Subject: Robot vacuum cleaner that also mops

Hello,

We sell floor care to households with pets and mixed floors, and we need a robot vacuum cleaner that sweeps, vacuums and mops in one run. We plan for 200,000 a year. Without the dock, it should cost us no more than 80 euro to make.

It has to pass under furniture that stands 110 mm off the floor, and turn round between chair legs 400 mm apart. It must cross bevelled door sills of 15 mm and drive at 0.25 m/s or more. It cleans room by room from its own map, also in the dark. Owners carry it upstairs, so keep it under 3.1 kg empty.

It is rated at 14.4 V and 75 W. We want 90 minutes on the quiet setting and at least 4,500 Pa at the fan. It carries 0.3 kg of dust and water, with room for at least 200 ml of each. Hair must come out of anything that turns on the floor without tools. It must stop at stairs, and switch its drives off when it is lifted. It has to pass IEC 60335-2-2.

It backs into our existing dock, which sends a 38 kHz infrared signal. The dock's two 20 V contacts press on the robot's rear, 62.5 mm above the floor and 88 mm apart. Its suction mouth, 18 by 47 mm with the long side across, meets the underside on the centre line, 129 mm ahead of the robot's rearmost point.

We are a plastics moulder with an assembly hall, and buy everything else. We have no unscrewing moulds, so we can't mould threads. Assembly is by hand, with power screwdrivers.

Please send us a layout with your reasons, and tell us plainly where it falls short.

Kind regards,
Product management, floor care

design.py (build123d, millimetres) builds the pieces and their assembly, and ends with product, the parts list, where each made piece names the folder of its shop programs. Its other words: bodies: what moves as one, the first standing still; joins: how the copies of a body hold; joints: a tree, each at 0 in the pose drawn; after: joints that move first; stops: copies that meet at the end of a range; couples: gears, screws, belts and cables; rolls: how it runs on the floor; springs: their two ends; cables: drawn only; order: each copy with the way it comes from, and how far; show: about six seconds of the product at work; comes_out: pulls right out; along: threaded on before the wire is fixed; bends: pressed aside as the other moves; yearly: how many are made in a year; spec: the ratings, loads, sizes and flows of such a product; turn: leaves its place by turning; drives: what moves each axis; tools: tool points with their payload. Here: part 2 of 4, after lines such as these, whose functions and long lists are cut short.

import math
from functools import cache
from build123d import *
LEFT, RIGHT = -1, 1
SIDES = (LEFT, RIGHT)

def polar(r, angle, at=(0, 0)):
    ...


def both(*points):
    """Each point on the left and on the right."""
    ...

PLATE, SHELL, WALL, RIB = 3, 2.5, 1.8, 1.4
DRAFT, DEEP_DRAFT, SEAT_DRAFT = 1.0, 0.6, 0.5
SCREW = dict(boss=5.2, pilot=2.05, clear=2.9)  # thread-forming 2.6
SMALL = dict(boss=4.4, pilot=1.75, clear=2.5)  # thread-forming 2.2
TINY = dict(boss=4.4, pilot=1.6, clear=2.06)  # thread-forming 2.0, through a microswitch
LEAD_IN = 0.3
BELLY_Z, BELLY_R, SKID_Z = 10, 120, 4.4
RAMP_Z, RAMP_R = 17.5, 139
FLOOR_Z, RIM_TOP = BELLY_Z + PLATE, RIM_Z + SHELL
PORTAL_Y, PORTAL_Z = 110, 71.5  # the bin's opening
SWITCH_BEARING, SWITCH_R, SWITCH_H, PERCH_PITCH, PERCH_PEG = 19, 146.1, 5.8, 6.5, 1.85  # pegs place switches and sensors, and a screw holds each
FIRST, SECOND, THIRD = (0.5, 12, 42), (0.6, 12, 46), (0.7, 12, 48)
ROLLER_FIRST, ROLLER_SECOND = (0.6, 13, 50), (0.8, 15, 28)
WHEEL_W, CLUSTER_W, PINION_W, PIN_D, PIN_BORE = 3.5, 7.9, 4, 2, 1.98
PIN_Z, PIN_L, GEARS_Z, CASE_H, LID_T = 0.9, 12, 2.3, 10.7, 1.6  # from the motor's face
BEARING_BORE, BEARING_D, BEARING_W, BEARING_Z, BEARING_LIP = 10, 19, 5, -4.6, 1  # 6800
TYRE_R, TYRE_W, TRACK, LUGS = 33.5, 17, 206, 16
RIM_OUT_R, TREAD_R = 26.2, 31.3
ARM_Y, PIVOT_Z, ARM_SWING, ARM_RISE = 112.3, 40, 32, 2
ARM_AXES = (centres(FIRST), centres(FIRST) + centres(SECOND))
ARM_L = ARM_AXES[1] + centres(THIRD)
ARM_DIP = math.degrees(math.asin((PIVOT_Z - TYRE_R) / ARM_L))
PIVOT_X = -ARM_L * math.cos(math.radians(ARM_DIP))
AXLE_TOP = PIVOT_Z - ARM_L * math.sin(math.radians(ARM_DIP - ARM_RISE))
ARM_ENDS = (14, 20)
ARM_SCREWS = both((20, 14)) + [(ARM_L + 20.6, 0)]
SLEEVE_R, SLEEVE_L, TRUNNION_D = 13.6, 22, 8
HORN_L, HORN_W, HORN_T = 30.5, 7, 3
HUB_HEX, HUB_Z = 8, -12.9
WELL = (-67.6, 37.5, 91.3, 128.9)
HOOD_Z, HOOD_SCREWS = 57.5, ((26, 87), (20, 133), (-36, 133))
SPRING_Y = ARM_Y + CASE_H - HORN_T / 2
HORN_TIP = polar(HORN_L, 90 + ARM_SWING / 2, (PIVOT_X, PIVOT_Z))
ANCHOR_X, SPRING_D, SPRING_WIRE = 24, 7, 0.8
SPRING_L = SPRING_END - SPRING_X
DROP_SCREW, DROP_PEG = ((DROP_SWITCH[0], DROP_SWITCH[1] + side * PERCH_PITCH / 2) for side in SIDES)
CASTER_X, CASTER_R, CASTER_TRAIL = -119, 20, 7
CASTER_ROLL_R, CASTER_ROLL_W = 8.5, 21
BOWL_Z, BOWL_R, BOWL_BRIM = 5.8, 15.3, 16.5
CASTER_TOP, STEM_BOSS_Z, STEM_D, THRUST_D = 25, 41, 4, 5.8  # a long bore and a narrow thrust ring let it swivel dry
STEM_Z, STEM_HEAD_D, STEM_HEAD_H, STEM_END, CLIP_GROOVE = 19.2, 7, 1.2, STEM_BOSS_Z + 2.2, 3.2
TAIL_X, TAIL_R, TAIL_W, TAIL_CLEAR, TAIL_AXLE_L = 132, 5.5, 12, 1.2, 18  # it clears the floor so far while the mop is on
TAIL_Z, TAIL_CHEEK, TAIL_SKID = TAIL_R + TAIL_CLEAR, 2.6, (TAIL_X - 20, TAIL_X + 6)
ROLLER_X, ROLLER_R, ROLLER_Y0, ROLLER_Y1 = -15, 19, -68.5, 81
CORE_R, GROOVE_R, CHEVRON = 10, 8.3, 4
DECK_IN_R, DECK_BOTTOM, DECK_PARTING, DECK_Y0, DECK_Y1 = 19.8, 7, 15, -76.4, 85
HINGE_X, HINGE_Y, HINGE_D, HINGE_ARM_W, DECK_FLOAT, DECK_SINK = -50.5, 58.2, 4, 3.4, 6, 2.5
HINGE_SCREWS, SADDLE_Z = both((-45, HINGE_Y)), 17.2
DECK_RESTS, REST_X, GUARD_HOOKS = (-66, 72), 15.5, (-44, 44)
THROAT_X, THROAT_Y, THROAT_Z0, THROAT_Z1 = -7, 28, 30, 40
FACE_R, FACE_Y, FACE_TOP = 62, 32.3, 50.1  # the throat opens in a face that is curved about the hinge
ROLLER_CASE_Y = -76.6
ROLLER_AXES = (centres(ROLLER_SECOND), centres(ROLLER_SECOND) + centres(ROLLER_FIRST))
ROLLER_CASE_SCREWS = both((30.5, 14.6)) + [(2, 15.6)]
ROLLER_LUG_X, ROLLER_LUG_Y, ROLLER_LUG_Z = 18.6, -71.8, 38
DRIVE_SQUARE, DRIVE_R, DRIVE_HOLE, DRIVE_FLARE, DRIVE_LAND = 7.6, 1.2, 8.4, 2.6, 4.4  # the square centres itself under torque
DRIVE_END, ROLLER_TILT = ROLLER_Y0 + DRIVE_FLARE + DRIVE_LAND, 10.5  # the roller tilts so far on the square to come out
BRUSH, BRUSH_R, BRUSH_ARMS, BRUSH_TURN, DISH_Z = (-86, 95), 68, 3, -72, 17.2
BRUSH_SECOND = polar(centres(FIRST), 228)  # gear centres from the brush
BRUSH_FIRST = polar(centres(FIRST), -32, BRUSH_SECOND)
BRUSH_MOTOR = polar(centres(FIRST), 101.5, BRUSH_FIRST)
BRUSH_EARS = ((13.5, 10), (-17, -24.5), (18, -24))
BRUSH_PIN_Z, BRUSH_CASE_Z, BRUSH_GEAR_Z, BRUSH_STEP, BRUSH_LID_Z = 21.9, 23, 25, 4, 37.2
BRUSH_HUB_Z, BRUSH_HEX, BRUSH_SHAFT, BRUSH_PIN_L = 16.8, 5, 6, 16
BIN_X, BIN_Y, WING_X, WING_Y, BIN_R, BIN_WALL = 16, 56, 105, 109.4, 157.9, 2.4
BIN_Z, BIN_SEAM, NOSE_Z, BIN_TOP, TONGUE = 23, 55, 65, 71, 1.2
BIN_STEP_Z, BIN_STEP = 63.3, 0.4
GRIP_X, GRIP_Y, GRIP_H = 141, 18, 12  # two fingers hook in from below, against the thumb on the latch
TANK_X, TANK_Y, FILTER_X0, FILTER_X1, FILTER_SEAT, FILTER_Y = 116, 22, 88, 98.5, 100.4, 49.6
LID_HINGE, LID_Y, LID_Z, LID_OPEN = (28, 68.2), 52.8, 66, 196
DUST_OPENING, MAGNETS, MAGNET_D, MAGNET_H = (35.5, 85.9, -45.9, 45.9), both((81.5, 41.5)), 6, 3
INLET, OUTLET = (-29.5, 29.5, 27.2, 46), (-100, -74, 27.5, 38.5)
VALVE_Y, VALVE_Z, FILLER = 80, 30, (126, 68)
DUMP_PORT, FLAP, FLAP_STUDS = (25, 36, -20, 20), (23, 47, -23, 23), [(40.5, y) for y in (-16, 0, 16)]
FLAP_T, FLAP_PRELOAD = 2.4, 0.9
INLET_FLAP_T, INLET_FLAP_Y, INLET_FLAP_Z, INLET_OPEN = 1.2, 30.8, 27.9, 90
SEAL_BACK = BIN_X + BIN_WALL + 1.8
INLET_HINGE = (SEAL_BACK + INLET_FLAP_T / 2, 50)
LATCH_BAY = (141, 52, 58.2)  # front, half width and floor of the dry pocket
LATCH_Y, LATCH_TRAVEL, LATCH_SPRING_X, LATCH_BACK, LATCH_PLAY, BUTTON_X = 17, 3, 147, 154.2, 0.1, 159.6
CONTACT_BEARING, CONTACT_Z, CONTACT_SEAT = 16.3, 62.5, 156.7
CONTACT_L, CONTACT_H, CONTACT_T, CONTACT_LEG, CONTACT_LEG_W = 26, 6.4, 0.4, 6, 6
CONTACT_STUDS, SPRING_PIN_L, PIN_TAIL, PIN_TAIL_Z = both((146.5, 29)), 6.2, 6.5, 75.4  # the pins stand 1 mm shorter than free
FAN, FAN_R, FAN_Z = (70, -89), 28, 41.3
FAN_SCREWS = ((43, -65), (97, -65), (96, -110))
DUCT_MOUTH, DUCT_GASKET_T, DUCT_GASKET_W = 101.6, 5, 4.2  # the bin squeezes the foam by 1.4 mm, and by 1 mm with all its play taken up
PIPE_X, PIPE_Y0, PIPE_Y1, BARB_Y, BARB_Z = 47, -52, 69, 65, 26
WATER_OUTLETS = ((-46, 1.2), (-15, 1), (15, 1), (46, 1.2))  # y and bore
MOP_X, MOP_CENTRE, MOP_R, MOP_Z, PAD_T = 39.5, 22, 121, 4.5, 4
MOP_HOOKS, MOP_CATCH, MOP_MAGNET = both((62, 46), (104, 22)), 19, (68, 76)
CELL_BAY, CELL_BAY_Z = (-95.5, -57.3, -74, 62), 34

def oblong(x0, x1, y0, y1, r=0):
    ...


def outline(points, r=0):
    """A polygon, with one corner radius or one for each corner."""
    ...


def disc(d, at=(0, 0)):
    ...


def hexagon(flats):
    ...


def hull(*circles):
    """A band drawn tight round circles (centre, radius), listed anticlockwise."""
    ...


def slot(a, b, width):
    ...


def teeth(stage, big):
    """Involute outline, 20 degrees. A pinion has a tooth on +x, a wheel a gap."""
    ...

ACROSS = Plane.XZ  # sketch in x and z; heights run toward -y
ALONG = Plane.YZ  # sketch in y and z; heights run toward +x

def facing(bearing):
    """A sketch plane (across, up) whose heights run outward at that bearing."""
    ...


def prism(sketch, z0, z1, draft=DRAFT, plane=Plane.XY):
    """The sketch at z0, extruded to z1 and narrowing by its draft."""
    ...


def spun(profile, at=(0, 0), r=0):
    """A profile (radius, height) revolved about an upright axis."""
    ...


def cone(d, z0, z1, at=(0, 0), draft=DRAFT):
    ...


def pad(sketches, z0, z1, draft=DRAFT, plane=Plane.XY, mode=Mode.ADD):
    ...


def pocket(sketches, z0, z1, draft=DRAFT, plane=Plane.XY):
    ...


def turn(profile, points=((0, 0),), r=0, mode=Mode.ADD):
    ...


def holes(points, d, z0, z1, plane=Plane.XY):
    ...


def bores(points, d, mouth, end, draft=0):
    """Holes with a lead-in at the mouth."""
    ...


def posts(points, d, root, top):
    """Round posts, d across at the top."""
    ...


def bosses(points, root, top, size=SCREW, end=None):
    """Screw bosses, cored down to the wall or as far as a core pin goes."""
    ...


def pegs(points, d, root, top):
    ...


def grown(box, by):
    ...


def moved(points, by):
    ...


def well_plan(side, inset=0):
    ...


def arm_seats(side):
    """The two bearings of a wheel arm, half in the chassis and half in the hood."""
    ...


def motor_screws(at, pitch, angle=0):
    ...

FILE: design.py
def make_roller_socket():
    """Output gear; its square passes through the bearing, and reaches 7 mm into the roller."""
    top, half, tip = GEARS_Z + PINION_W, DRIVE_SQUARE / 2, ROLLER_CASE_Y - DRIVE_END
    with BuildPart() as gear:
        pad(teeth(ROLLER_SECOND, True), GEARS_Z, top, 0)
        turn([(5, top), (5.1, top - 1.6), (8.2, top - 1.6), (8.3, top)], mode=Mode.SUBTRACT)
        turn([(0, BEARING_Z), (4.7, BEARING_Z), (5.02, BEARING_Z + 0.3), (5.02, BEARING_Z + BEARING_W), (6.2, BEARING_Z + BEARING_W), (6.3, GEARS_Z), (0, GEARS_Z)])
        pad(oblong(*grown((-half, half, -half, half), 0.08), DRIVE_R + 0.2), BEARING_Z + 0.2, tip, SEAT_DRAFT)
        chamfer(gear.edges().group_by(Axis.Z)[0], LEAD_IN)
        add(cone(4.6, tip, top - 2), mode=Mode.SUBTRACT)
    return gear.part


def make_brush_shaft():
    with BuildPart() as gear:
        pad(teeth(FIRST, True), BRUSH_GEAR_Z, BRUSH_GEAR_Z + WHEEL_W, 0)
        add(cone(BRUSH_SHAFT, BRUSH_GEAR_Z, BRUSH_HUB_Z, draft=DEEP_DRAFT))
        pad(hexagon(BRUSH_HEX - 0.1), BRUSH_HUB_Z, BRUSH_HUB_Z - 3.5, DEEP_DRAFT)
        # A groove and a bead, over which the hub's fingers snap
        z = BRUSH_HUB_Z
        turn([(0, z - 3), (1.8, z - 3), (1.8, z - 8.7), (1.4, z - 9.1), (1.4, z - 9.9), (1.8, z - 10.3), (1.8, z - 10.5), (1.1, z - 11.3), (0, z - 11.3)])
    return gear.part


# ======== Wheel modules. An arm is drawn from its pivot along x, with z outward from the motor's face

def arm_plan(inset=0):
    return hull(((0, 0), ARM_ENDS[0] - inset), ((ARM_L, 0), ARM_ENDS[1] - inset))


def bearing_boss(at):
    """Seat of a 6800, which goes in from the gears' side, against a lip."""
    turn([(0, 0.5), (11.5, 0.5), (11.4, BEARING_Z - BEARING_LIP), (0, BEARING_Z - BEARING_LIP)], [at])
    bores([at], BEARING_D + 0.02, WALL, BEARING_Z, SEAT_DRAFT)
    holes([at], 16.6, BEARING_Z - BEARING_LIP, 0)


def pin_seats(points, wall, face, end, bore):
    """A thrust ring round each gear pin, from the wall to the gear's face, and the pin's hole."""
    turn([(0, wall), (2.3, wall), (2.2, face), (0, face)], points)
    holes(points, bore, face, end)


def pin_caps(points):
    """Blind holes in a cover, which shut the gear pins in."""
    posts(points, 4.4, CASE_H, PIN_Z + PIN_L + 1.1)
    pin_seats(points, CASE_H, GEARS_Z + CLUSTER_W + 0.15, PIN_Z + PIN_L + 0.2, PIN_D + 0.1)


@cache
def make_left_arm():
    """Gear case, motor sleeve and spring horn in one.."""
    tip = polar(HORN_L, 90 + ARM_SWING / 2 + ARM_DIP)
    with BuildPart() as arm:
        pad([arm_plan(), *(disc(SMALL["boss"] + 0.4, at) for at in ARM_SCREWS[2:])], CASE_H, 0, DEEP_DRAFT)
        pad(slot((0, 0), tip, HORN_W), CASE_H, CASE_H - HORN_T, 0)
        holes([tip], 2.5, 0, CASE_H)
        pocket(arm_plan(1.7), CASE_H, WALL, DEEP_DRAFT)
        turn([(12.3, 0), (12.55, -SLEEVE_L), (SLEEVE_R - 0.05, -SLEEVE_L), (SLEEVE_R + 0.18, 0), (SLEEVE_R + 0.18, 1), (12.3, 1)])
        pad([Rot(0, 0, side * 52) * oblong(12.9, 15.2, -1, 1) for side in SIDES], 0.5, WELL[2] + WALL + 0.5 - ARM_Y, DEEP_DRAFT)
        bosses(ARM_SCREWS, 1, CASE_H, SMALL, end=WALL)
        bearing_boss((ARM_L, 0))
        pin_seats([(x, 0) for x in ARM_AXES], WALL, GEARS_Z - 0.15, PIN_Z, PIN_BORE)
        holes([(0, 0)], 6.6, -1, GEARS_Z)
        holes(motor_screws((0, 0), 17, 90), 3.3, -1, GEARS_Z)
    return arm.part


def make_right_arm():
    with BuildPart() as arm:
        add(make_left_arm().mirror(Plane.XZ))
    return arm.part


@cache
def make_arm_cover():
    top, shoulder = CASE_H + LID_T, WELL[3] - WALL - 0.5 - ARM_Y
    with BuildPart() as cover:
        pad([arm_plan(), disc(SMALL["boss"] + 0.4, ARM_SCREWS[2])], CASE_H, top, 0)
        turn([(0, top), (5.5, top), (5.4, shoulder), (TRUNNION_D / 2, shoulder), (TRUNNION_D / 2, shoulder + 2.7), (3.6, shoulder + 3), (0, shoulder + 3)])
        turn([(0, CASE_H), (2.6, CASE_H), (2.4, shoulder + 1.4), (0, shoulder + 1.4)], mode=Mode.SUBTRACT)
        pad([oblong(-12, -10.6, -2, 2), *(oblong(ARM_L - 2, ARM_L + 2, *sorted((side * 16.6, side * 18))) for side in SIDES)], CASE_H, CASE_H - 1.5, 0)
        pin_caps([(x, 0) for x in ARM_AXES])
        bores([(ARM_L, 0)], 8, CASE_H, top)
        holes(ARM_SCREWS, SMALL["clear"], CASE_H, top)
    return cover.part


WHEEL_Z0, WHEEL_Z1 = TRACK / 2 - TYRE_W / 2 - ARM_Y, TRACK / 2 + TYRE_W / 2 - ARM_Y


@cache
def make_wheel():
    z0, z1, r = WHEEL_Z0, WHEEL_Z1, RIM_OUT_R
    with BuildPart() as wheel:
        turn([(1.5, HUB_Z - 2), (3.4, HUB_Z - 2), (3.6, z0), (r - 0.2, z0), (r, z1), (r - 2.2, z1), (r - 2.4, z0 + 2.4),
              (6.4, z0 + 2.4), (6.2, BEARING_Z), (1.5, BEARING_Z)])
        pad([Rot(0, 0, 60 * k + 30) * oblong(5.9, r - 1.5, -0.8, 0.8) for k in range(6)], z0 + 2, BEARING_Z - 2)
        pocket(hexagon(HUB_HEX + 0.1), BEARING_Z, HUB_Z, DEEP_DRAFT)
    return wheel.part


@cache
def make_tyre():
    z0, z1, step = WHEEL_Z0, WHEEL_Z1, 360 / LUGS
    middle = (z0 + z1) / 2
    lug = disc(2 * TYRE_R) & outline([(29, -3.9), (36, -3.1), (36, 3.1), (29, 3.9)])
    with BuildPart() as tyre:
        turn([(RIM_OUT_R - 0.2, z0), (TREAD_R - 0.15, z0), (TREAD_R, middle), (TREAD_R - 0.15, z1), (RIM_OUT_R, z1)])
        pad([Rot(0, 0, k * step) * lug for k in range(LUGS)], middle, z0, DEEP_DRAFT)
        pad([Rot(0, 0, (k + 0.5) * step) * lug for k in range(LUGS)], middle, z1, DEEP_DRAFT)
    return tyre.part


def hood_form(inset):
    roof = prism(oblong(-80, 60, 80, 140), 30, HOOD_Z - inset, 0)
    mudguard = prism(disc(2 * (TYRE_R + 3.5 - inset), (0, AXLE_TOP)), -80, -140, 0, ACROSS) & prism(oblong(-60, 60, 80, ARM_Y + 2.6 - inset), PIVOT_Z, 80)
    return prism(well_plan(RIGHT, inset), PIVOT_Z, 80, DEEP_DRAFT) & (roof + mudguard)


HOOK_WINDOW = (ANCHOR_X + 3.8, ANCHOR_X + 6.4, SPRING_Y - 1.8, SPRING_Y + 1.8)


def hood_core():
    """What the hood's mould forms from below."""
    return [hood_form(WALL / 2), *arm_seats(RIGHT), prism(oblong(*HOOK_WINDOW), PIVOT_Z, HORN_TIP[1] + 1.5, 0)]


@cache
def make_right_hood():
    swing = math.radians(ARM_SWING / 2)
    reach = (HOOD_Z - PIVOT_Z) * math.tan(swing) + HORN_W / 2 / math.cos(swing)
    hook = HORN_TIP[1] + 1.5
    with BuildPart() as hood:
        add(hood_form(0))
        pad([slot((x, y), (x, y + math.copysign(6, 110 - y)), 7) for x, y in HOOD_SCREWS], PIVOT_Z, PIVOT_Z + 2, 0)
        add([hood_form(WALL), *arm_seats(RIGHT)], mode=Mode.SUBTRACT)
        holes(HOOD_SCREWS, SCREW["clear"], 30, 50)
        # The horn's slot ends the drop, and a rib ends the rise
        pocket(oblong(HORN_TIP[0] - HORN_W / 2 - 0.6, PIVOT_X + reach, SPRING_Y - 2.2, SPRING_Y + 2.2), HOOD_Z - WALL - 0.5, 60, 0)
        pad(oblong(-0.9, 0.9, ARM_Y + 5, ARM_Y + CASE_H + 1), HOOD_Z - 1, AXLE_TOP + ARM_ENDS[1], 0)
        # Spring hook with its gusset, and the switch's peg and boss
        pad(outline([(ANCHOR_X - 14, HOOD_Z - 0.5), (ANCHOR_X + 1, HOOD_Z - 0.5), (ANCHOR_X + 1, HORN_TIP[1] - 3.8)]), -SPRING_Y - 1, -SPRING_Y + 1, 0, ACROSS)
        pad(oblong(ANCHOR_X - 0.15, ANCHOR_X + 4, SPRING_Y - 1.7, SPRING_Y + 1.7), HOOD_Z - 1, hook + 2, DEEP_DRAFT)
        pad(oblong(ANCHOR_X + 3, ANCHOR_X + 6, SPRING_Y - 1.4, SPRING_Y + 1.4), hook, hook + 2, 0)
        pocket(oblong(*HOOK_WINDOW), HOOD_Z - WALL - 0.5, hook, 0)
        pegs([DROP_PEG], PERCH_PEG, HOOD_Z - 1, HOOD_Z + 4)
        posts([DROP_SCREW], TINY["boss"], HOOD_Z - 1, HOOD_Z - 6)
        bores([DROP_SCREW], TINY["pilot"], HOOD_Z, HOOD_Z - 6)
    return hood.part


def make_left_hood():
    with BuildPart() as hood:
        add(make_right_hood().mirror(Plane.XZ))
    return hood.part


def coil(outer, wire, length):
    with BuildPart() as spring:
        turn([(outer / 2 - wire, 0), (outer / 2, 0), (outer / 2, length), (outer / 2 - wire, length)])
    return spring.part


def make_wheel_spring():
    """Its coils, and an open hook at each end"""
    r, neck, root, wrap = (SPRING_D - SPRING_WIRE) / 2, 5.4, 145, 215
    coils = coil(SPRING_D, SPRING_WIRE, SPRING_L - 2 * neck)
    hook = Solid.revolve(Plane.XZ * disc(SPRING_WIRE, (r, 0)), wrap, Axis.Z).rotate(Axis.Z, -root)
    with BuildPart() as spring:
        add(coils.moved(Pos(0, 0, neck)))
        add([Plane((0, 0, (SPRING_L + end * (SPRING_L - SPRING_D)) / 2), x_dir=(0, 0, end), z_dir=(0, end, 0)) * hook for end in SIDES])
    return spring.part


# ======== Caster

def caster_pocket(by, back=CASTER_TRAIL + CASTER_ROLL_R + 0.9):
    """Room for the roller, and a way in for the stem's head."""
    half = CASTER_ROLL_W / 2 + 0.5
    return oblong(*grown((-STEM_HEAD_D / 2 - 0.9, back, -half, half), by), 5 + by)


def bowl_form(inset=0):
    """Its slope lifts the robot's nose onto a threshold."""
    low, top = BOWL_Z + inset, RAMP_Z + 2 + inset
    return spun([(0, low), (BOWL_R - inset * 0.65, low), (CASTER_R - 0.06 - inset, BOWL_BRIM + inset * 0.2), (CASTER_R - inset * 0.95, top), (0, top)])


@cache
def make_caster_body():
    heel = CASTER_TRAIL + 0.5
    with BuildPart() as body:
        add(bowl_form())
        add(bowl_form(WALL), mode=Mode.SUBTRACT)
        add(prism(caster_pocket(1.9, CASTER_R), BOWL_Z, STEM_Z + 2) & (bowl_form(WALL / 2) + cone(2 * CASTER_R - 0.8, BOWL_BRIM, CASTER_TOP)))
        turn([(0, STEM_Z), (4.1, STEM_Z), (4, CASTER_TOP - 0.6), (THRUST_D / 2, CASTER_TOP), (0, CASTER_TOP)])
        pocket(caster_pocket(0.15), BOWL_Z, STEM_Z)
        # Behind the axle the bowl is cut back, so that the pocket leaves no feather edge
        pocket(outline(moved([(0, 0), (CASTER_R, 0), (CASTER_R, CASTER_R)], (heel, BOWL_Z - 1))), -CASTER_R, CASTER_R, 0, ACROSS)
        bores([(0, 0)], STEM_D - 0.06, STEM_Z, CASTER_TOP)
        holes([(CASTER_TRAIL, CASTER_ROLL_R)], 2.95, -25, 25, ACROSS)
    return body.part


def make_caster_roller():
    half = CASTER_ROLL_W / 2
    with BuildPart() as roller:
        with BuildSketch(Plane.XZ):
            with BuildLine():
                Polyline((6.2, half), (1.7, half), (1.58, 0), (1.7, -half), (6.2, -half))
                ThreePointArc((6.2, -half), (CASTER_ROLL_R, 0), (6.2, half))
            make_face()
        revolve(axis=Axis.Z)
        for way in SIDES:
            turn([(3, way * half), (4.9, way * half), (4.8, way * 1.2), (3.1, way * 1.2)], mode=Mode.SUBTRACT)
    return roller.part


def make_tail_roller():
    half, bore = TAIL_W / 2, PIN_D / 2 + 0.1
    with BuildPart() as roller:
        turn([(bore + 0.1, half), (bore, 0), (bore + 0.1, -half), (TAIL_R - 0.2, -half), (TAIL_R, 0), (TAIL_R - 0.2, half)], r=(0, 0, 0, 0.8, 0, 0.8))
        for way in SIDES:
            turn([(2.4, way * half), (3.9, way * half), (3.8, way * 1), (2.5, way * 1)], mode=Mode.SUBTRACT)
    return roller.part


def make_caster_stem():
    r, groove = STEM_D / 2, STEM_BOSS_Z + 0.15
    with BuildPart() as stem:
        turn([(0, STEM_Z - STEM_HEAD_H), (STEM_HEAD_D / 2, STEM_Z - STEM_HEAD_H), (STEM_HEAD_D / 2, STEM_Z), (r, STEM_Z), (r, groove), (CLIP_GROOVE / 2, groove),
              (CLIP_GROOVE / 2, groove + 0.65), (r, groove + 0.65), (r, STEM_END - LEAD_IN), (r - LEAD_IN, STEM_END), (0, STEM_END)])
    return stem.part


# ======== Roller module.

def deck_form(inset, z0, z1):
    r = DECK_IN_R + WALL - inset
    arch = [(ROLLER_X - r - 0.25, 0), (ROLLER_X + r + 0.25, 0), (ROLLER_X + r, ROLLER_R), (ROLLER_X - r, ROLLER_R)]
    section = (outline(arch) + disc(2 * r, (ROLLER_X, ROLLER_R))).face()
    return prism(section, -100, 100, 0, ACROSS) & prism(oblong(-60, 30, DECK_Y0 + inset, DECK_Y1 - inset), z0, z1, DEEP_DRAFT)


def about_hinge(r):
    return prism(disc(2 * r, (HINGE_X, DECK_PARTING)), -100, 100, 0, ACROSS)


def deck_notches():
    """Open downward: for the gear case's bearing boss, and for the idle cap."""
    def arch(r):
        return (disc(2 * r, (ROLLER_X, ROLLER_R)) + outline([(ROLLER_X - r - 0.2, 0), (ROLLER_X + r + 0.2, 0), (ROLLER_X + r, ROLLER_R), (ROLLER_X - r, ROLLER_R)])).face()
    return [prism(arch(11.7), -DECK_Y0 - 4, -DECK_Y0 + 4, 0, ACROSS), prism(arch(5.1), -DECK_Y1 - 4, -DECK_Y1 + 4, 0, ACROSS)]


def throat_bore():
    return prism(oblong(-THROAT_Y, THROAT_Y, THROAT_Z0, THROAT_Z1, 3), HINGE_X + FACE_R, THROAT_X, DEEP_DRAFT, ALONG)


@cache
def make_roller_deck():
    outer = DECK_IN_R + WALL
    lugs = [(ROLLER_X + side * ROLLER_LUG_X, ROLLER_LUG_Y) for side in SIDES]
    with BuildPart() as deck:
        add(deck_form(0, DECK_PARTING, 50))
        pad(oblong(ROLLER_X - outer, ROLLER_X + outer, DECK_Y0, DECK_Y1), DECK_PARTING, DECK_BOTTOM, DEEP_DRAFT)
        add([prism(oblong(x, 20, -FACE_Y, FACE_Y), DECK_PARTING, z, DEEP_DRAFT) & about_hinge(FACE_R) for x, z in ((THROAT_X - 2.3, THROAT_Z1 + 2), (-1.4, FACE_TOP))])
        pocket(oblong(ROLLER_X + outer + 0.3, HINGE_X + FACE_R - 2.3, 2.3 - FACE_Y, FACE_Y - 2.3), DECK_PARTING, THROAT_Z0 - 2)
        bosses(lugs, ROLLER_R, ROLLER_LUG_Z, end=31)
        add([deck_form(WALL, 0, 50), throat_bore(), *deck_notches()], mode=Mode.SUBTRACT)
        # Hinge arms, rests and the guard's ledges
        for side in SIDES:
            y = side * (HINGE_Y - 2.6)
            pad(slot((HINGE_X, DECK_PARTING), (ROLLER_X - outer - 1.2, DECK_PARTING), 4.4), -y, -y + side * HINGE_ARM_W, 0, ACROSS)
            pad(disc(HINGE_D, (HINGE_X, DECK_PARTING)), -y, -y - side * 5.4, 0, ACROSS)
        pad([oblong(ROLLER_X + outer - 0.5, REST_X, y - 3, y + 3) for y in DECK_RESTS], DECK_PARTING, DECK_PARTING + 2.4, 0)
        pad([oblong(*sorted((ROLLER_X + side * (outer - 0.5), ROLLER_X + side * (outer + 2.2))), y - 6, y + 6) for y in GUARD_HOOKS for side in SIDES], DECK_PARTING, DECK_PARTING + 2, 0)
    return deck.part


def make_hinge_cap():
    with BuildPart() as cap:
        pad(oblong(CELL_BAY[1] + 2.1 - HINGE_SCREWS[0][0], 3, -2.3, 2.3, 0.8), 0, WALL, 0)
        holes([(0, 0)], SMALL["clear"], 0, WALL)
    return cap.part


def guard_windows():
    edge = DECK_IN_R + WALL + 2.4
    return [oblong(*sorted((ROLLER_X + side * (edge - 1.6), ROLLER_X + side * edge)), y - 5.2, y + 5.2) for y in GUARD_HOOKS for side in SIDES]


def guard_barb(side):
    """The front barbs are square; the rear ones have a ramp, and let go when the guard's rear edge is pulled."""
    edge, catch, ramp = DECK_IN_R + WALL + 2.4, DECK_PARTING + 2.05, 0.7 if side > 0 else 0
    return [(edge - 0.8, catch + ramp * 0.85), (edge - 0.11, catch - ramp * 0.15)]


@cache
def make_roller_guard():
    edge, catch = DECK_IN_R + WALL + 2.4, DECK_PARTING + 2.05
    with BuildPart() as guard:
        pad(oblong(ROLLER_X - edge - 1.5, ROLLER_X + edge + 1.5, DECK_Y0 + 0.2, DECK_Y1 + 3.6, 2), DECK_BOTTOM - 2, DECK_BOTTOM, 0)
        chamfer(guard.edges().group_by(Axis.Z)[0].sort_by(Axis.X)[0], 1.2)
        pocket([oblong(ROLLER_X - 15.6, ROLLER_X + 15.6, ROLLER_Y0 - 0.8, ROLLER_Y1 + 0.4, 1), *guard_windows()], 0, DECK_BOTTOM, 0)
        for side in SIDES:
            hook = [(edge, DECK_BOTTOM - 1), (edge + 1.5, DECK_BOTTOM - 1), (edge + 1.2, catch + 3), (edge + 0.3, catch + 3), (edge - 0.8, catch + 1), *guard_barb(side)]
            for y in GUARD_HOOKS:
                add(prism(outline([(ROLLER_X + side * x, z) for x, z in hook]), -y - 6, -y + 6, 0, ACROSS) & prism(oblong(-60, 30, y - 5, y + 5), DECK_BOTTOM - 1, 25))
        pad([oblong(ROLLER_X + side * 17.5 - 1.5, ROLLER_X + side * 17.5 + 1.5, y - 0.7, y + 0.7) for side in SIDES for y in (DECK_Y0 + 2.8, DECK_Y1 - 2.8)], DECK_BOTTOM, DECK_BOTTOM + 2, 0)
        pad(oblong(ROLLER_X + 17.5, ROLLER_X + 19.3, ROLLER_Y0, ROLLER_Y1), DECK_BOTTOM - 2, 2.5, 0)
    return guard.part


def flat(sketch, thickness, *openings):
    """A piece cut from sheet."""
    with BuildPart() as piece:
        pad(sketch, 0, thickness, 0)
        if openings:
            pocket(list(openings), 0, thickness, 0)
    return piece.part


GUARD_LIP = (0.5, DECK_BOTTOM - 2, ROLLER_Y0, ROLLER_Y1)


def make_guard_lip():
    return flat(oblong(*GUARD_LIP), 1)


def inlet_plan(by):
    return oblong(*grown(INLET, by), 4 + by)


def make_throat_seal():
    """A grommet in the bin's inlet. Its thin lip slides on the deck's curved face, and takes in the throat at any float."""
    face, back = BIN_X + 0.3, SEAL_BACK - 1.5
    with BuildPart() as seal:
        add(prism(inlet_plan(1.1), face, 0, 0, ALONG) - about_hinge(FACE_R - 0.9))
        add(prism(inlet_plan(0.6), face, 0, 0, ALONG) & about_hinge(FACE_R + 2.5), mode=Mode.SUBTRACT)
        pad(inlet_plan(0.15), face, back, 0, ALONG)
        pad(inlet_plan(0.55), back, SEAL_BACK, 25, ALONG)
        pocket(inlet_plan(-1.3), 0, SEAL_BACK, 0, ALONG)
    return seal.part


def chevron(width, quarter, r0, r1):
    """One whole V of the pattern, about the y axis."""
    y0, y1 = ROLLER_Y0 + 3, ROLLER_Y1 - 3
    line = [(-CHEVRON, y0), (CHEVRON, (y0 + y1) / 2), (-CHEVRON, y1)]
    strip = prism(outline([(x + width / 2, y) for x, y in line] + [(x - width / 2, y) for x, y in line[::-1]]), 0, 60, 0)
    return ((strip & prism(disc(2 * r1), -100, 100, 0, ACROSS)) - prism(disc(2 * r0), -100, 100, 0, ACROSS)).rotate(Axis.Y, 90 * quarter)


def core_bore():
    return prism(disc(13.2), -ROLLER_Y1 + 1.6, -DRIVE_END - 3, 0.55, ACROSS)


def drive_hole():
    """The square's seat in the roller: a flared mouth, then a parallel land."""
    half, waist = DRIVE_HOLE / 2, -ROLLER_Y0 - DRIVE_FLARE
    plan = oblong(-half, half, -half, half, 0.6)
    return prism(plan, waist, -DRIVE_END - 0.9, 0, ACROSS) + prism(plan, waist, -ROLLER_Y0 + 0.1, -ROLLER_TILT - 2, ACROSS)


@cache
def make_roller_core():
    y0, y1 = -ROLLER_Y0, -ROLLER_Y1 + 1.6
    with BuildPart() as core:
        add(spun([(0, y0), (14, y0 - 0.3), (14, y0 - 1.7), (CORE_R, y0 - 1.9), (CORE_R, y1), (0, y1)]).moved(ACROSS.location))
        add([core_bore(), drive_hole(), *(chevron(2.4, k, GROOVE_R, CORE_R + 1) for k in range(4))], mode=Mode.SUBTRACT)
    return core.part


def make_roller_blade():
    with BuildPart() as blade:
        add(chevron(2.36, 0, GROOVE_R, ROLLER_R - 0.3))
    return blade.part


def make_roller_plug():
    """Drawn along z from the core's open end."""
    with BuildPart() as plug:
        turn([(0, 0), (4.8, 0), (4.9, -5), (6.2, -5), (6.5, -4.6), (6.55, 0), (14, 0), (14, 1.6), (2, 1.6), (2, 7), (1.6, 7.4), (0, 7.4)])
    return plug.part


def make_idle_cap():
    """Drawn along z from the roller's end; it stands on the guard."""
    drop = ROLLER_R - DECK_BOTTOM - 0.1
    with BuildPart() as cap:
        pad([disc(14), oblong(-7, 7, -drop, 0)], 0.4, 1.65, 0)
        pad([disc(9.9), oblong(-4.95, 4.95, -drop, 0)], 1.65, 4, 0)
        add(cone(7.6, 4, 7.6))
        bores([(0, 0)], 4.2, 0.4, 5.95)
    return cap.part


def roller_case_plan(inset=0):
    """Drawn from the roller's axis along x to the motor, with z outward."""
    middle = ((ROLLER_AXES[0], 0), 17.9 - inset)
    return hull(((0, 0), 14.3 - inset), middle, ((ROLLER_AXES[1], 0), 12.8 - inset), middle)


ROLLER_LUGS = both((ROLLER_LUG_Z - ROLLER_R, ROLLER_LUG_X))


def roller_lug_holes():
    return [prism(disc(SCREW["clear"], (y, ROLLER_CASE_Y - ROLLER_LUG_Y)), x - 1, x + 3.5, 0, ALONG) for x, y in ROLLER_LUGS]


@cache
def make_roller_case():
    with BuildPart() as case:
        pad([roller_case_plan(), *(disc(SMALL["boss"] + 0.4, at) for at in ROLLER_CASE_SCREWS)], CASE_H, 0, DEEP_DRAFT)
        pad(oblong(ROLLER_LUGS[0][0] - 2, ROLLER_LUGS[0][0] + 4.5, -ROLLER_LUG_X - 3, ROLLER_LUG_X + 3), WALL, 0, 0)
        pad([oblong(x, x + 2.4, y - 3, y + 3) for x, y in ROLLER_LUGS], 0, -8, DEEP_DRAFT)
        add(roller_lug_holes(), mode=Mode.SUBTRACT)
        pocket(roller_case_plan(1.7), CASE_H, WALL, DEEP_DRAFT)
        bosses(ROLLER_CASE_SCREWS, 1, CASE_H, SMALL, end=WALL)
        bearing_boss((0, 0))
        pin_seats([(ROLLER_AXES[0], 0)], WALL, GEARS_Z - 0.15, PIN_Z, PIN_BORE)
        holes([(ROLLER_AXES[1], 0)], 10.2, -1, GEARS_Z)
        holes(motor_screws((ROLLER_AXES[1], 0), 16, 90), 2.8, -1, GEARS_Z)
    return case.part


def make_roller_case_cover():
    top = CASE_H + LID_T
    with BuildPart() as cover:
        pad([roller_case_plan(), *(disc(SMALL["boss"] + 0.4, at) for at in ROLLER_CASE_SCREWS)], CASE_H, top, 0)
        pad([oblong(-12.2, -10.8, -2, 2), oblong(ROLLER_AXES[1] + 9.3, ROLLER_AXES[1] + 10.7, -2, 2)], CASE_H, CASE_H - 1.5, 0)
        posts([(-1, 0)], 2.4, CASE_H, GEARS_Z + PINION_W + 0.2)
        pin_caps([(ROLLER_AXES[0], 0)])
        holes(ROLLER_CASE_SCREWS, SMALL["clear"], CASE_H, top)
    return cover.part


# ======== Side brush, drawn about its shaft

def brush_case_plan(inset=0):
    return hull(*((at, 13.3 - inset) for at in ((0, 0), BRUSH_SECOND, BRUSH_FIRST)))


def brush_ears():
    return [slot(at, (at[0] * 0.7 - 0.7, at[1] * 0.7 - 2.7), 6.4) for at in BRUSH_EARS]


BRUSH_PINS = ((BRUSH_SECOND, BRUSH_GEAR_Z - 0.1), (BRUSH_FIRST, BRUSH_GEAR_Z - 0.1 + BRUSH_STEP))  # centre and underside of each cluster


@cache
def make_brush_case():
    floor = BRUSH_CASE_Z + 1.6
    with BuildPart() as case:
        pad(brush_case_plan(), BRUSH_LID_Z, BRUSH_CASE_Z, DEEP_DRAFT)
        pad(brush_ears(), BRUSH_LID_Z, BRUSH_LID_Z - WALL, 0)
        pocket(brush_case_plan(1.7), BRUSH_LID_Z, floor, DEEP_DRAFT)
        turn([(0, BRUSH_GEAR_Z - 0.1), (4.8, BRUSH_GEAR_Z - 0.1), (4.9, BRUSH_CASE_Z), (4.8, BRUSH_HUB_Z + 0.9), (0, BRUSH_HUB_Z + 0.9)])
        bores([(0, 0)], BRUSH_SHAFT + 0.2, BRUSH_GEAR_Z - 0.1, BRUSH_HUB_Z, SEAT_DRAFT)
        posts([at for at, _ in BRUSH_PINS], 4.4, BRUSH_CASE_Z, BRUSH_PIN_Z - 1)
        for at, z in BRUSH_PINS:
            pin_seats([at], floor, z - 0.1, BRUSH_PIN_Z, PIN_BORE)
        holes(BRUSH_EARS, SCREW["clear"], 30, 40)
    return case.part


def make_brush_case_cover():
    top = BRUSH_LID_Z + 1.7
    with BuildPart() as cover:
        pad([brush_case_plan(), *brush_ears()], BRUSH_LID_Z, top, 0)
        for at, z in BRUSH_PINS:
            pin_seats([at], BRUSH_LID_Z, z + CLUSTER_W + 0.15, BRUSH_PIN_Z + BRUSH_PIN_L + 0.1, PIN_D + 0.1)
        holes(BRUSH_EARS, SCREW["clear"], 30, 40)
        holes([BRUSH_MOTOR], 6.4, 30, 40)
        holes(motor_screws(BRUSH_MOTOR, 16, 11.5), 2.3, 30, 40)
    return cover.part


def brush_slope(r, under=0):
    """Height of the brush arms' top, or that far beneath it."""
    return BRUSH_HUB_Z - under - (r - 9) * 0.47


def make_brush_hub():
    z, arms = BRUSH_HUB_Z, [Rot(0, 0, k * 360 / BRUSH_ARMS) for k in range(BRUSH_ARMS)]
    with BuildPart() as hub:
        turn([(0, z), (9, z), (27, brush_slope(27)), (27, brush_slope(27, 1.8)), (9, z - 1.8), (4.6, z - 1.8), (4.5, z - 5.2), (2.9, z - 5.2), (2.8, z - 10.1), (0, z - 10.1)])
        add(prism(disc(28), 0, 20, 0).fuse(*(prism(turned * oblong(0, 30, -3.2, 3.2), 0, 20, 0) for turned in arms)), mode=Mode.INTERSECT)
        cheeks = spun([(r, brush_slope(r, under)) for r, under in ((12, 1), (26.6, 1), (26.6, 3.4), (12, 3.4))])
        add([cheeks & prism(turned * oblong(0, 30, *sorted((side * 1.9, side * 3.1))), 0, 20, 0) for turned in arms for side in SIDES])
        pocket(hexagon(BRUSH_HEX + 0.1), z, z - 3.7, DEEP_DRAFT)
        # Four fingers with a lip; both its flanks are ramps, so that the hub pulls off by hand
        turn([(0, z), (1.95, z), (1.95, z - 9), (1.5, z - 9.3), (1.5, z - 9.9), (1.8, z - 10.2), (0, z - 10.2)], mode=Mode.SUBTRACT)
        pocket([oblong(-3.2, 3.2, -0.4, 0.4), oblong(-0.4, 0.4, -3.2, 3.2)], z - 11, z - 5.2, 0)
    return hub.part


def make_felt_seal():
    return flat(disc(12.4), 1.4, disc(BRUSH_SHAFT))


# ======== Bin and tank. Both halves narrow away from their seam

def bin_drum(inset, z):
    return cone(2 * (BIN_R - inset), BIN_SEAM, z, draft=DEEP_DRAFT)


def bin_block(x0, x1, y0, y1, z, r=0):
    return prism(oblong(x0, x1, y0, y1, r), BIN_SEAM, z, DEEP_DRAFT)


def bin_form(inset, nose_z, z):
    wings = bin_block(WING_X + inset, 170, inset - WING_Y, WING_Y - inset, z) & bin_drum(inset, z)
    return wings + bin_block(BIN_X + inset, 130, inset - BIN_Y, BIN_Y - inset, nose_z, 4 - inset)

def bin_rooms(nose_z, z):
    """Dust chamber, clean-air way and tank."""
    t, drum = BIN_WALL, bin_drum(BIN_WALL, z)
    dust = bin_block(BIN_X + t, WING_X, t - BIN_Y, BIN_Y - t, nose_z, 1.8) + bin_block(FILTER_SEAT, TANK_X - 3, t - BIN_Y, TANK_Y - t, nose_z)
    air = bin_block(WING_X + t, TANK_X - 2, t - WING_Y, TANK_Y - t, z) & drum
    tank = (bin_block(TANK_X, 170, t - WING_Y, WING_Y - t, z) + bin_block(WING_X + t, 170, TANK_Y, WING_Y - t, z)) & drum
    return [dust + air, tank]


def filter_ribs():
    return [oblong(x - 0.9, x + 0.9, *sorted((side * 46, side * (BIN_Y - 1.5)))) for x in (FILTER_X0 - 0.9, FILTER_SEAT + 0.9) for side in SIDES]


def bin_ports():
    """Inlet, outlet and the tank valve's hole, all facing forward."""
    return [prism(inlet_plan(0), BIN_X - 2, BIN_X + 3.2, 0, ALONG), prism(oblong(*OUTLET, 2), WING_X - 2, WING_X + 3.5, 0, ALONG),
            prism(disc(7, (VALVE_Y, VALVE_Z)), WING_X - 2, WING_X + 3.5, 0, ALONG)]


def grip_room(by=0):
    """The finger pocket under the tank; the bin's rear wall is the lip that is pulled."""
    top = BIN_Z + GRIP_H + by
    return prism(oblong(GRIP_X - by, 170, -GRIP_Y - by, GRIP_Y + by, 3 + by), BIN_Z - 1, top) & cone(2 * (BIN_R - BIN_WALL - 0.3 + by / 2), BIN_Z - 1, top)


FLAP_Z = BIN_Z + FLAP_T + 0.2
INLET_BEARING_Y = INLET_FLAP_Y + 1.4


@cache
def make_bin_base():
    floor = BIN_Z + BIN_WALL
    with BuildPart() as base:
        add(bin_form(0, BIN_Z, BIN_Z))
        add(bin_form(1.2, BIN_SEAM + TONGUE, BIN_SEAM + TONGUE))
        add(bin_rooms(floor, floor) + bin_rooms(60, 60), mode=Mode.SUBTRACT)
        pad(filter_ribs(), floor - 1, BIN_SEAM + TONGUE, DEEP_DRAFT)
        pad(oblong(FILTER_SEAT, FILTER_SEAT + 1.8, -47, 47), floor - 1, floor + 3.4, DEEP_DRAFT)  # the filter's sill
        # Emptying port, with its flap sunk into the floor
        pad(oblong(*grown(FLAP, 2.2), 3), floor - 1, FLAP_Z + 2, 0)
        pocket(oblong(*grown(FLAP, 0.4), 2), BIN_Z, FLAP_Z, 0)
        pocket([oblong(*DUMP_PORT, 2), *(disc(3, at) for at in FLAP_STUDS)], BIN_Z, FLAP_Z + 2, 0)
        add(bin_ports(), mode=Mode.SUBTRACT)
        # Finger pocket, and two forks for the inlet flap
        add(grip_room(BIN_WALL) & prism(disc(2 * BIN_R), floor - 1, BIN_SEAM, 0))
        add(grip_room(), mode=Mode.SUBTRACT)
        x, z = INLET_HINGE
        pad([oblong(BIN_X + 1, x + 3.2, side * INLET_BEARING_Y - 1.1, side * INLET_BEARING_Y + 1.1) for side in SIDES], floor - 1, z + 1.2, DEEP_DRAFT)
        pocket([oblong(x - 1.2, x + 1.2, side * INLET_BEARING_Y - 2, side * INLET_BEARING_Y + 2) for side in SIDES], z - 1.05, z + 2, 0)
    return base.part


def latch_bay(by, z0, z1, inset):
    x, y, _ = LATCH_BAY
    return prism(oblong(x - by, 170, -y - by, y + by), z0, z1, DEEP_DRAFT) & bin_drum(inset, BIN_TOP)


def button_gate():
    return prism(oblong(150, 170, -15.2, 15.2), BIN_TOP, LATCH_BAY[2], DEEP_DRAFT)


def contact_seats(side):
    plane, ends = facing(180 - side * CONTACT_BEARING), (CONTACT_L - CONTACT_H) / 2
    y, legs = polar(CONTACT_SEAT, side * CONTACT_BEARING)[1], CONTACT_H / 2 + 2 * CONTACT_T + 0.05
    beyond = lambda r: prism(oblong(-60, 60, 50, 80), r, 220, 0, plane)
    return [prism(slot((y - ends, CONTACT_Z), (y + ends, CONTACT_Z), CONTACT_H + 1.8), 140, 200, 0, ALONG) & beyond(CONTACT_SEAT),
            prism(oblong(y - side * 0.3 - 3.25, y - side * 0.3 + 3.25, CONTACT_Z - legs, CONTACT_Z + legs), 140, 200, 0, ALONG) & beyond(154.6)]


def filler_plan(by):
    """The plug's recess, drawn out to one side for a fingernail."""
    return hull((FILLER, 8.5 + by), ((FILLER[0], FILLER[1] + 11), 4 + by))


@cache
def make_bin_top():
    roof, (x, y, floor) = BIN_TOP - BIN_WALL, LATCH_BAY
    with BuildPart() as top:
        add(bin_form(0, NOSE_Z, BIN_TOP))
        fillet([e for e in top.edges().group_by(Axis.Z)[-1] if abs(e.center().Y) > WING_Y - 1], 3)
        turn([(BIN_R - BIN_STEP - 0.09, BIN_STEP_Z), (170, BIN_STEP_Z), (170, BIN_TOP), (BIN_R - BIN_STEP - 0.17, BIN_TOP)], mode=Mode.SUBTRACT)
        add(bin_rooms(NOSE_Z - BIN_WALL, roof), mode=Mode.SUBTRACT)
        pad(filter_ribs(), NOSE_Z - 1, BIN_SEAM + TONGUE, DEEP_DRAFT)
        # Dry pocket for the latch and the contacts
        add(latch_bay(3, BIN_TOP - 1, BIN_SEAM + TONGUE, 1.6))
        add(bin_form(1.1, BIN_SEAM + TONGUE, BIN_SEAM + TONGUE), mode=Mode.SUBTRACT)
        add([latch_bay(0, BIN_TOP, floor, BIN_WALL) & cone(2 * (BIN_R - BIN_WALL - 0.2), BIN_TOP, floor, draft=DEEP_DRAFT), button_gate()], mode=Mode.SUBTRACT)
        pocket(oblong(x - 1.3, 170, -y - 1.3, y + 1.3), roof, 80, 0)
        pad([oblong(x - 1, LATCH_BACK + 0.8, *sorted((side * (LATCH_Y + 0.15), side * (LATCH_Y + 1.9)))) for side in SIDES], floor - 1, roof, DEEP_DRAFT)
        posts([(LATCH_SPRING_X, 0)], 3.6, floor - 1, floor + 3)
        add([seat for side in SIDES for seat in contact_seats(side)], mode=Mode.SUBTRACT)
        # Two posts shut the inlet flap's forks, and two stop it when it is open
        posts(both((INLET_HINGE[0] + 0.3, INLET_BEARING_Y)), 2.4, NOSE_Z - 1, INLET_HINGE[1] + 1.3)
        posts(both((INLET_HINGE[0] + 7, 24)), 2.4, NOSE_Z - 1, INLET_HINGE[1] + INLET_FLAP_T / 2)
        # Dust opening, filter slot with its finger gap and lead-in, magnet seats, filler, the lid's ears, and the ramp that lifts the spring pins
        slot_y = FILTER_Y + 0.2
        pocket([oblong(*DUST_OPENING, 3), oblong(FILTER_X0 - 0.05, FILTER_SEAT, -slot_y, slot_y), oblong(DUST_OPENING[1] - 1, FILTER_X0 + 1, -12, 12)], NOSE_Z - BIN_WALL - 0.1, 70, 0)
        pocket(outline([(FILTER_SEAT - 0.2, NOSE_Z - 1.3), (FILTER_SEAT + 1.3, NOSE_Z + 0.2), (FILTER_SEAT - 0.2, NOSE_Z + 0.2)]), -slot_y, slot_y, 0, ACROSS)
        pad([disc(MAGNET_D + 3.2, at) for at in MAGNETS], NOSE_Z - 0.7, LID_Z, 0)
        pad([disc(MAGNET_D + 3.2, at) for at in MAGNETS], NOSE_Z - 0.7, LID_Z - MAGNET_H - 1.2, 0)
        holes(MAGNETS, MAGNET_D + 0.15, LID_Z, LID_Z - MAGNET_H - 0.05)
        pad(filler_plan(1), roof + 1, roof - 1.4, DEEP_DRAFT)
        pocket(filler_plan(0), BIN_TOP - 1.6, 80, 0)
        holes([FILLER], 12, 60, 80)
        pad([oblong(LID_HINGE[0] - 4, LID_HINGE[0] + 4, *sorted((side * (LID_Y + 0.2), side * (BIN_Y - 0.5)))) for side in SIDES], NOSE_Z - 1, BIN_TOP, DEEP_DRAFT)
        holes([LID_HINGE], PIN_D + 0.2, -60, 60, ACROSS)
        pocket(outline([(WING_X - 0.5, BIN_TOP - 1.8), (WING_X + 4, BIN_TOP + 0.4), (WING_X - 0.5, BIN_TOP + 0.4)]), -36, 36, 0, ACROSS)
    return top.part


def lid_grips(y0, y1=LID_Y):
    return [oblong(70, 95, *sorted((side * y0, side * y1))) for side in SIDES]


@cache
def make_bin_lid():
    """Magnets hold it shut."""
    z = LID_Z
    with BuildPart() as lid:
        pad(outline([(LID_HINGE[0], -LID_Y), (WING_X - 0.5, -LID_Y), (WING_X - 0.5, LID_Y), (LID_HINGE[0], LID_Y)], (0, 3, 3, 0)), z, z + 2, 0)
        pad(lid_grips(LID_Y - 2.4), z + 1, z + 3, 0)  # raised, so that a fingertip gets under them
        pad(lid_grips(LID_Y - 2.4, BIN_Y - 0.4), z + 3, z + 4.6, 0)
        pad([oblong(LID_HINGE[0] + 20, 96, y - RIB / 2, y + RIB / 2) for y in (-18, 18)] + [oblong(95, 95 + RIB, -18.7, 18.7)], z + 2, z + 4, 0)
        pad([disc(MAGNET_D + 3.2, at) for at in MAGNETS], z + 2, z + MAGNET_H + 1.1, 0)
        holes(MAGNETS, MAGNET_D + 0.15, z, z + MAGNET_H + 0.05)
        for side in SIDES:
            pad(disc(5.2, LID_HINGE), side * 43, side * LID_Y, 0, ACROSS)
            holes([LID_HINGE], PIN_BORE, side * 44.5, side * LID_Y, ACROSS)
    return lid.part


LID_GASKET = ((DUST_OPENING[0] - 4, WING_X - 1, -52.6, 52.6), (DUST_OPENING[0], FILTER_X1 - 3, -47, 47))


def make_lid_gasket():
    return flat(oblong(*LID_GASKET[0], 3), 1.5, oblong(*LID_GASKET[1], 3))


def make_latch_cover():
    x, y, _ = LATCH_BAY
    with BuildPart() as cover:
        add(prism(oblong(x - 1.2, 170, -y - 1.2, y + 1.2), BIN_TOP - BIN_WALL, BIN_TOP, 0) & bin_drum(BIN_STEP, BIN_TOP))
        pocket(oblong(LATCH_BACK - 3.2, LATCH_BACK + 0.2, -8.3, 8.3), 60, 80, 0)
        holes(CONTACT_STUDS, 4.05, 60, 80)
    return cover.part


LATCH_Z0, LATCH_Z1 = LATCH_BAY[2] + LATCH_TRAVEL, BIN_TOP - BIN_WALL


def make_bin_latch():
    """Pushed down, its hook passes under the cover.."""
    x0, back, middle = LATCH_BAY[0] + 0.1 + LATCH_PLAY, LATCH_BACK, (LATCH_Z0 + LATCH_Z1) / 2
    hook = [(back - 2.8, LATCH_Z1 - 1), (back, LATCH_Z1 - 1), (back, PORTAL_Z + 2.4), (back - 0.6, PORTAL_Z + 2.4), (back - 2.8, PORTAL_Z - 0.2)]
    with BuildPart() as latch:
        pad(oblong(-LATCH_Y, LATCH_Y, LATCH_Z0, LATCH_Z1), back, x0, DEEP_DRAFT, ALONG)
        pocket([oblong(y0, y1, LATCH_Z0 - 1, LATCH_Z1 - 1.7) for y0, y1 in ((1.7 - LATCH_Y, -4.4), (-2.9, 2.9), (4.4, LATCH_Y - 1.7))], x0, back - 2, DEEP_DRAFT, ALONG)
        pad(outline(hook), -8, 8, 0, ACROSS)
        pad(slot((-11.2, middle), (11.2, middle), 7), back, BUTTON_X, DRAFT, ALONG)
        pocket(slot((-11.2, middle), (11.2, middle), 4), BUTTON_X, back + 0.5, DRAFT, ALONG)
    return latch.part


LATCH_SPRING = dict(outer=5, wire=0.4, length=LATCH_Z1 - 1.8 - LATCH_BAY[2])


def make_latch_spring():
    return coil(**LATCH_SPRING)


def make_charging_contact():
    """An oblong face with two legs; drawn with its back on z = 0."""
    t, half, ends = CONTACT_T, CONTACT_H / 2, (CONTACT_L - CONTACT_H) / 2
    leg = [(half, 0), (half + t, 0), (half + t, -CONTACT_LEG), (half + 2 * t, -CONTACT_LEG), (half + 2 * t, t), (half, t)]
    with BuildPart() as contact:
        pad(slot((-ends, 0), (ends, 0), CONTACT_H), 0, t, 0)
        for side in SIDES:
            pad(outline([(side * y, z) for y, z in [(half - 1, 0), *leg[1:5], (half - 1, t)]], (0, t, 0, 0, 2 * t, 0)), -CONTACT_LEG_W / 2, CONTACT_LEG_W / 2, 0, ALONG)
    return contact.part


def make_fill_plug():
    """A bead holds it in, a tab pulls it out, and the pinhole lets air into the tank.."""
    z = BIN_TOP - 1.6
    with BuildPart() as plug:
        pad(hull(((0, 0), 8.3), ((0, 8), 3.6)), z, z + 1.4, 0)
        turn([(4.4, z), (6.2, z), (6.2, z - 2.2), (6.6, z - 2.25), (5.6, z - 4.5), (4.4, z - 4.5)])
        holes([(0, 0)], 1, z, z + 2)
    return plug.part


def make_emptying_flap():
    """Silicone of 70 Shore A, moulded bent up, so that it presses on its seat with five times a full bin's load."""
    upper = [(FLAP[1], FLAP_Z), (FLAP_STUDS[0][0] - 2.2, FLAP_Z), (FLAP[0], FLAP_Z + FLAP_PRELOAD)]
    with BuildPart() as flap:
        pad(outline(upper + [(x, z - FLAP_T) for x, z in upper[::-1]]), *FLAP[2:], 0, ACROSS)
        pad(oblong(*FLAP, 2), BIN_Z, BIN_SEAM, 0, mode=Mode.INTERSECT)
        turn([(0, FLAP_Z), (1.45, FLAP_Z), (1.45, FLAP_Z + 2), (2, FLAP_Z + 2), (2, FLAP_Z + 2.4), (0.8, FLAP_Z + 4), (0, FLAP_Z + 4)], FLAP_STUDS)
    return flap.part


def make_inlet_flap():
    """It hangs on the throat seal and keeps the dirt in."""
    x, z = INLET_HINGE
    back = SEAL_BACK + INLET_FLAP_T
    with BuildPart() as flap:
        pad(oblong(-INLET_FLAP_Y, INLET_FLAP_Y, INLET_FLAP_Z, z, 0.8), SEAL_BACK, back, 0, ALONG)
        pad(disc(2, INLET_HINGE), -INLET_BEARING_Y - 1.6, INLET_BEARING_Y + 1.6, 0, ACROSS)
        pad(oblong(2 - INLET_FLAP_Y, INLET_FLAP_Y - 2, INLET_FLAP_Z + 2, INLET_FLAP_Z + 3.2), back, back + 2, DRAFT, ALONG)  # its weight swings the flap shut
    return flap.part


# ======== Air and water.

def duct_bore():
    return prism(oblong(*OUTLET, 2), DUCT_MOUTH + 0.01, FAN[0] - 11, DEEP_DRAFT, ALONG)


@cache
def make_fan_duct():
    y0, y1, z0, z1 = OUTLET
    ears = [(at, 3.6) for at in FAN_SCREWS]
    with BuildPart() as duct:
        pad(hull(ears[0], ((FAN[0] - 2, FAN[1]), 19), ears[2], ears[1]), FAN_Z - WALL, FAN_Z, 0)
        pad(oblong(FAN[0] - 13, DUCT_MOUTH - 1, y0 - 2, y1 + 2), FAN_Z, z0 - 2.1, DEEP_DRAFT)
        pad(oblong(DUCT_MOUTH - 2, DUCT_MOUTH, y0 - 4.4, y1 + 4.4), z1 + DUCT_GASKET_W, z0 - DUCT_GASKET_W, DEEP_DRAFT)
        add(duct_bore(), mode=Mode.SUBTRACT)
        holes([FAN], 19, z1 - 2, 50)
        holes(FAN_SCREWS, SCREW["clear"], 30, 50)
    return duct.part


def make_duct_gasket():
    return flat(oblong(*grown(OUTLET, DUCT_GASKET_W), 2), DUCT_GASKET_T, oblong(*OUTLET, 2))


FAN_GASKET = (30, 20)


def make_fan_gasket():
    return flat(disc(FAN_GASKET[0]), 1.5, disc(FAN_GASKET[1]))


EXHAUST_FOAM = (-18, 18, FAN_Z, 60)


def make_exhaust_foam():
    return flat(oblong(*EXHAUST_FOAM, 1), 6)


BATTERY = (CELL_BAY[0] + 0.6, CELL_BAY[1] - 0.6, CELL_BAY[2] + 1, CELL_BAY[3] - 1)
BATTERY_PAD = (BATTERY[0] + 6, BATTERY[1] - 6, -50, 50)


def make_battery_pad():
    return flat(oblong(*BATTERY_PAD, 2), 3)


def make_water_pipe():
    """A channel welded over the four outlets, with a barb for the hose."""
    with BuildPart() as pipe:
        pad(oblong(PIPE_X - 4, PIPE_X + 4, PIPE_Y0, PIPE_Y1, 2), FLOOR_Z, FLOOR_Z + 4.5)
        turn([(0, FLOOR_Z + 4), (1.9, FLOOR_Z + 4), (1.7, BARB_Z - 1), (1.5, BARB_Z), (0, BARB_Z)], [(PIPE_X, BARB_Y)])
        pocket(oblong(PIPE_X - 2.4, PIPE_X + 2.4, PIPE_Y0 + 1.6, PIPE_Y1 - 1.6, 0.6), FLOOR_Z, FLOOR_Z + 2.9)
        holes([(PIPE_X, BARB_Y)], 1.4, FLOOR_Z, BARB_Z)
    return pipe.part


def mop_plan(inset, front=None):
    """A segment of a circle, notched for the tail roller."""
    x, r, rim = MOP_X + (inset if front is None else front), MOP_R - inset, min(inset, 2)
    with BuildSketch() as plan:
        with Locations((MOP_CENTRE, 0)):
            Circle(r)
        with Locations((x, 0)):
            Rectangle(2 * r, 2 * r + 2, align=(Align.MIN, Align.CENTER), mode=Mode.INTERSECT)
        fillet([v for v in plan.vertices() if v.X < x + 1], max(6 - inset, 3))
        add(oblong(*grown((TAIL_SKID[0] - 2, 170, -TAIL_AXLE_L / 2 - 2, TAIL_AXLE_L / 2 + 2), rim), 3 + rim), mode=Mode.SUBTRACT)
    return plan.face()


def mop_windows():
    return [oblong(x - 4.2, x + 4.2, *sorted((y + math.copysign(0.6, y), y + math.copysign(2.2, y)))) for x, y in MOP_HOOKS]


@cache
def make_mop_plate():
    top, rim, catch = MOP_Z + 2.4, BELLY_Z - 0.1, MOP_CATCH
    hook = [(-0.9, top), (0.6, top), (0.45, catch - 0.25), (1.35, catch + 0.65), (1.35, catch + 1), (0.3, catch + 3), (-0.7, catch + 3)]  # both ramps let it go
    with BuildPart() as plate:
        pad(mop_plan(0), MOP_Z, rim, DEEP_DRAFT)
        pocket(mop_plan(WALL), rim, top, DEEP_DRAFT)
        ribs = [oblong(x - 0.6, x + 0.6, -130, 130) for x in (54, 80, 116)] + [oblong(MOP_X + 1, 150, y - 0.6, y + 0.6) for y in (-66, -33, 0, 33, 66)]
        add([prism(rib, top, rim, DEEP_DRAFT) & prism(mop_plan(1), 0, 20, 0) for rib in ribs])
        for x, y in MOP_HOOKS:
            add(prism(outline([(y + math.copysign(1, y) * u, z) for u, z in hook]), x - 5, x + 5, 0, ALONG) & prism(oblong(x - 4, x + 4, y - 5, y + 5), top, 25, DEEP_DRAFT))
        posts([MOP_MAGNET], MAGNET_D + 3.2, top, rim)
        holes([MOP_MAGNET], MAGNET_D + 0.15, rim, rim - MAGNET_H)
        pocket(mop_windows() + [disc(6, (PIPE_X, y)) for y, _ in WATER_OUTLETS], 0, top, 0)
    return plate.part


# ======== Bought parts

def screw(d, length, head, height, pointed=True):
    """Pan head with a cross recess; its origin lies under the head."""
    tip = [(d * 0.1, -length), (d / 2, 0.8 * d - length)] if pointed else [(d * 0.38, -length), (d / 2, 0.12 * d - length)]
    with BuildPart() as part:
        turn([(0, -length), *tip, (d / 2, 0), (head / 2, 0), (head / 2, height * 0.5), (head / 3, height), (0, height)])
        pocket([oblong(-d / 2, d / 2, -0.3, 0.3), oblong(-0.3, 0.3, -d / 2, d / 2)], height * 0.4, height, 0)
    return part.part


def dowel(d, length, edge=None):
    with BuildPart() as pin:
        Cylinder(d / 2, length, align=(Align.CENTER, Align.CENTER, Align.MIN))
        chamfer(pin.edges().filter_by(GeomType.CIRCLE), edge or d / 10)
    return pin.part


def ring(inner, outer, width):
    with BuildPart() as part:
        turn([(inner / 2, 0), (outer / 2, 0), (outer / 2, width), (inner / 2, width)])
    return part.part


def make_stem_clip():
    with BuildPart() as clip:
        pad(disc(7), 0, 0.6, 0)
        pocket([disc(CLIP_GROOVE), outline([(0, -1.3), (4, -1.5), (4, 1.5), (0, 1.3)])], 0, 0.6, 0)
    return clip.part


TAG_X = 8.5  # a motor's solder tags
MOTORS = {  # can diameter and length, pilot, shaft, shaft length, screw and screw pitch
    "wheel": (24.4, 30.8, 6.4, 2, 6.4, 3, 17), "roller": (27.7, 47, 10, 2.3, 10.2, 2.5, 16),
    "brush": (24.4, 18.4, 6.2, 2, 5.8, 2, 16), "scanner": (24.4, 12.3, 6.2, 2, 7, 2, 16)}


def motor(use):
    """A brushed motor's can, with its magnets and terminals; the shaft points along +z from its face."""
    d, length, pilot, shaft, _, thread, pitch = MOTORS[use]
    with BuildPart() as can:
        turn([(0, 1.5), (pilot / 2, 1.5), (pilot / 2, 0), (d / 2, 0), (d / 2, -length), (3, -length), (3, -length - 1.2), (0, -length - 1.2)], r=(0, 0, 0, 0.8, 0.4, 0, 0, 0))
        pad([oblong(x - 0.2, x + 0.2, -1, 1) for x in (-TAG_X, TAG_X)], -length, -length - 3, 0)
        holes([(0, 0)], d - 8, -3.5, 2 - length)
        holes([(0, 0)], shaft + 0.06, 2, -length - 2)
        holes(motor_screws((0, 0), pitch, 90), thread, 0, -4)
    return can.part


def rotor(use, tail=1.2):
    d, length, _, shaft, out, _, _ = MOTORS[use]
    with BuildPart() as armature:
        turn([(0, out), (shaft / 2 - 0.2, out), (shaft / 2, out - 0.2), (shaft / 2, -3.6), (d / 2 - 4.4, -3.6), (d / 2 - 4.4, 5 - length), (2.5, 5 - length), (2.5, 2.1 - length),
              (shaft / 2, 2.1 - length), (shaft / 2, -length - tail), (0, -length - tail)])
    return armature.part


ENCODER_Z = -MOTORS["wheel"][1] - 1.3
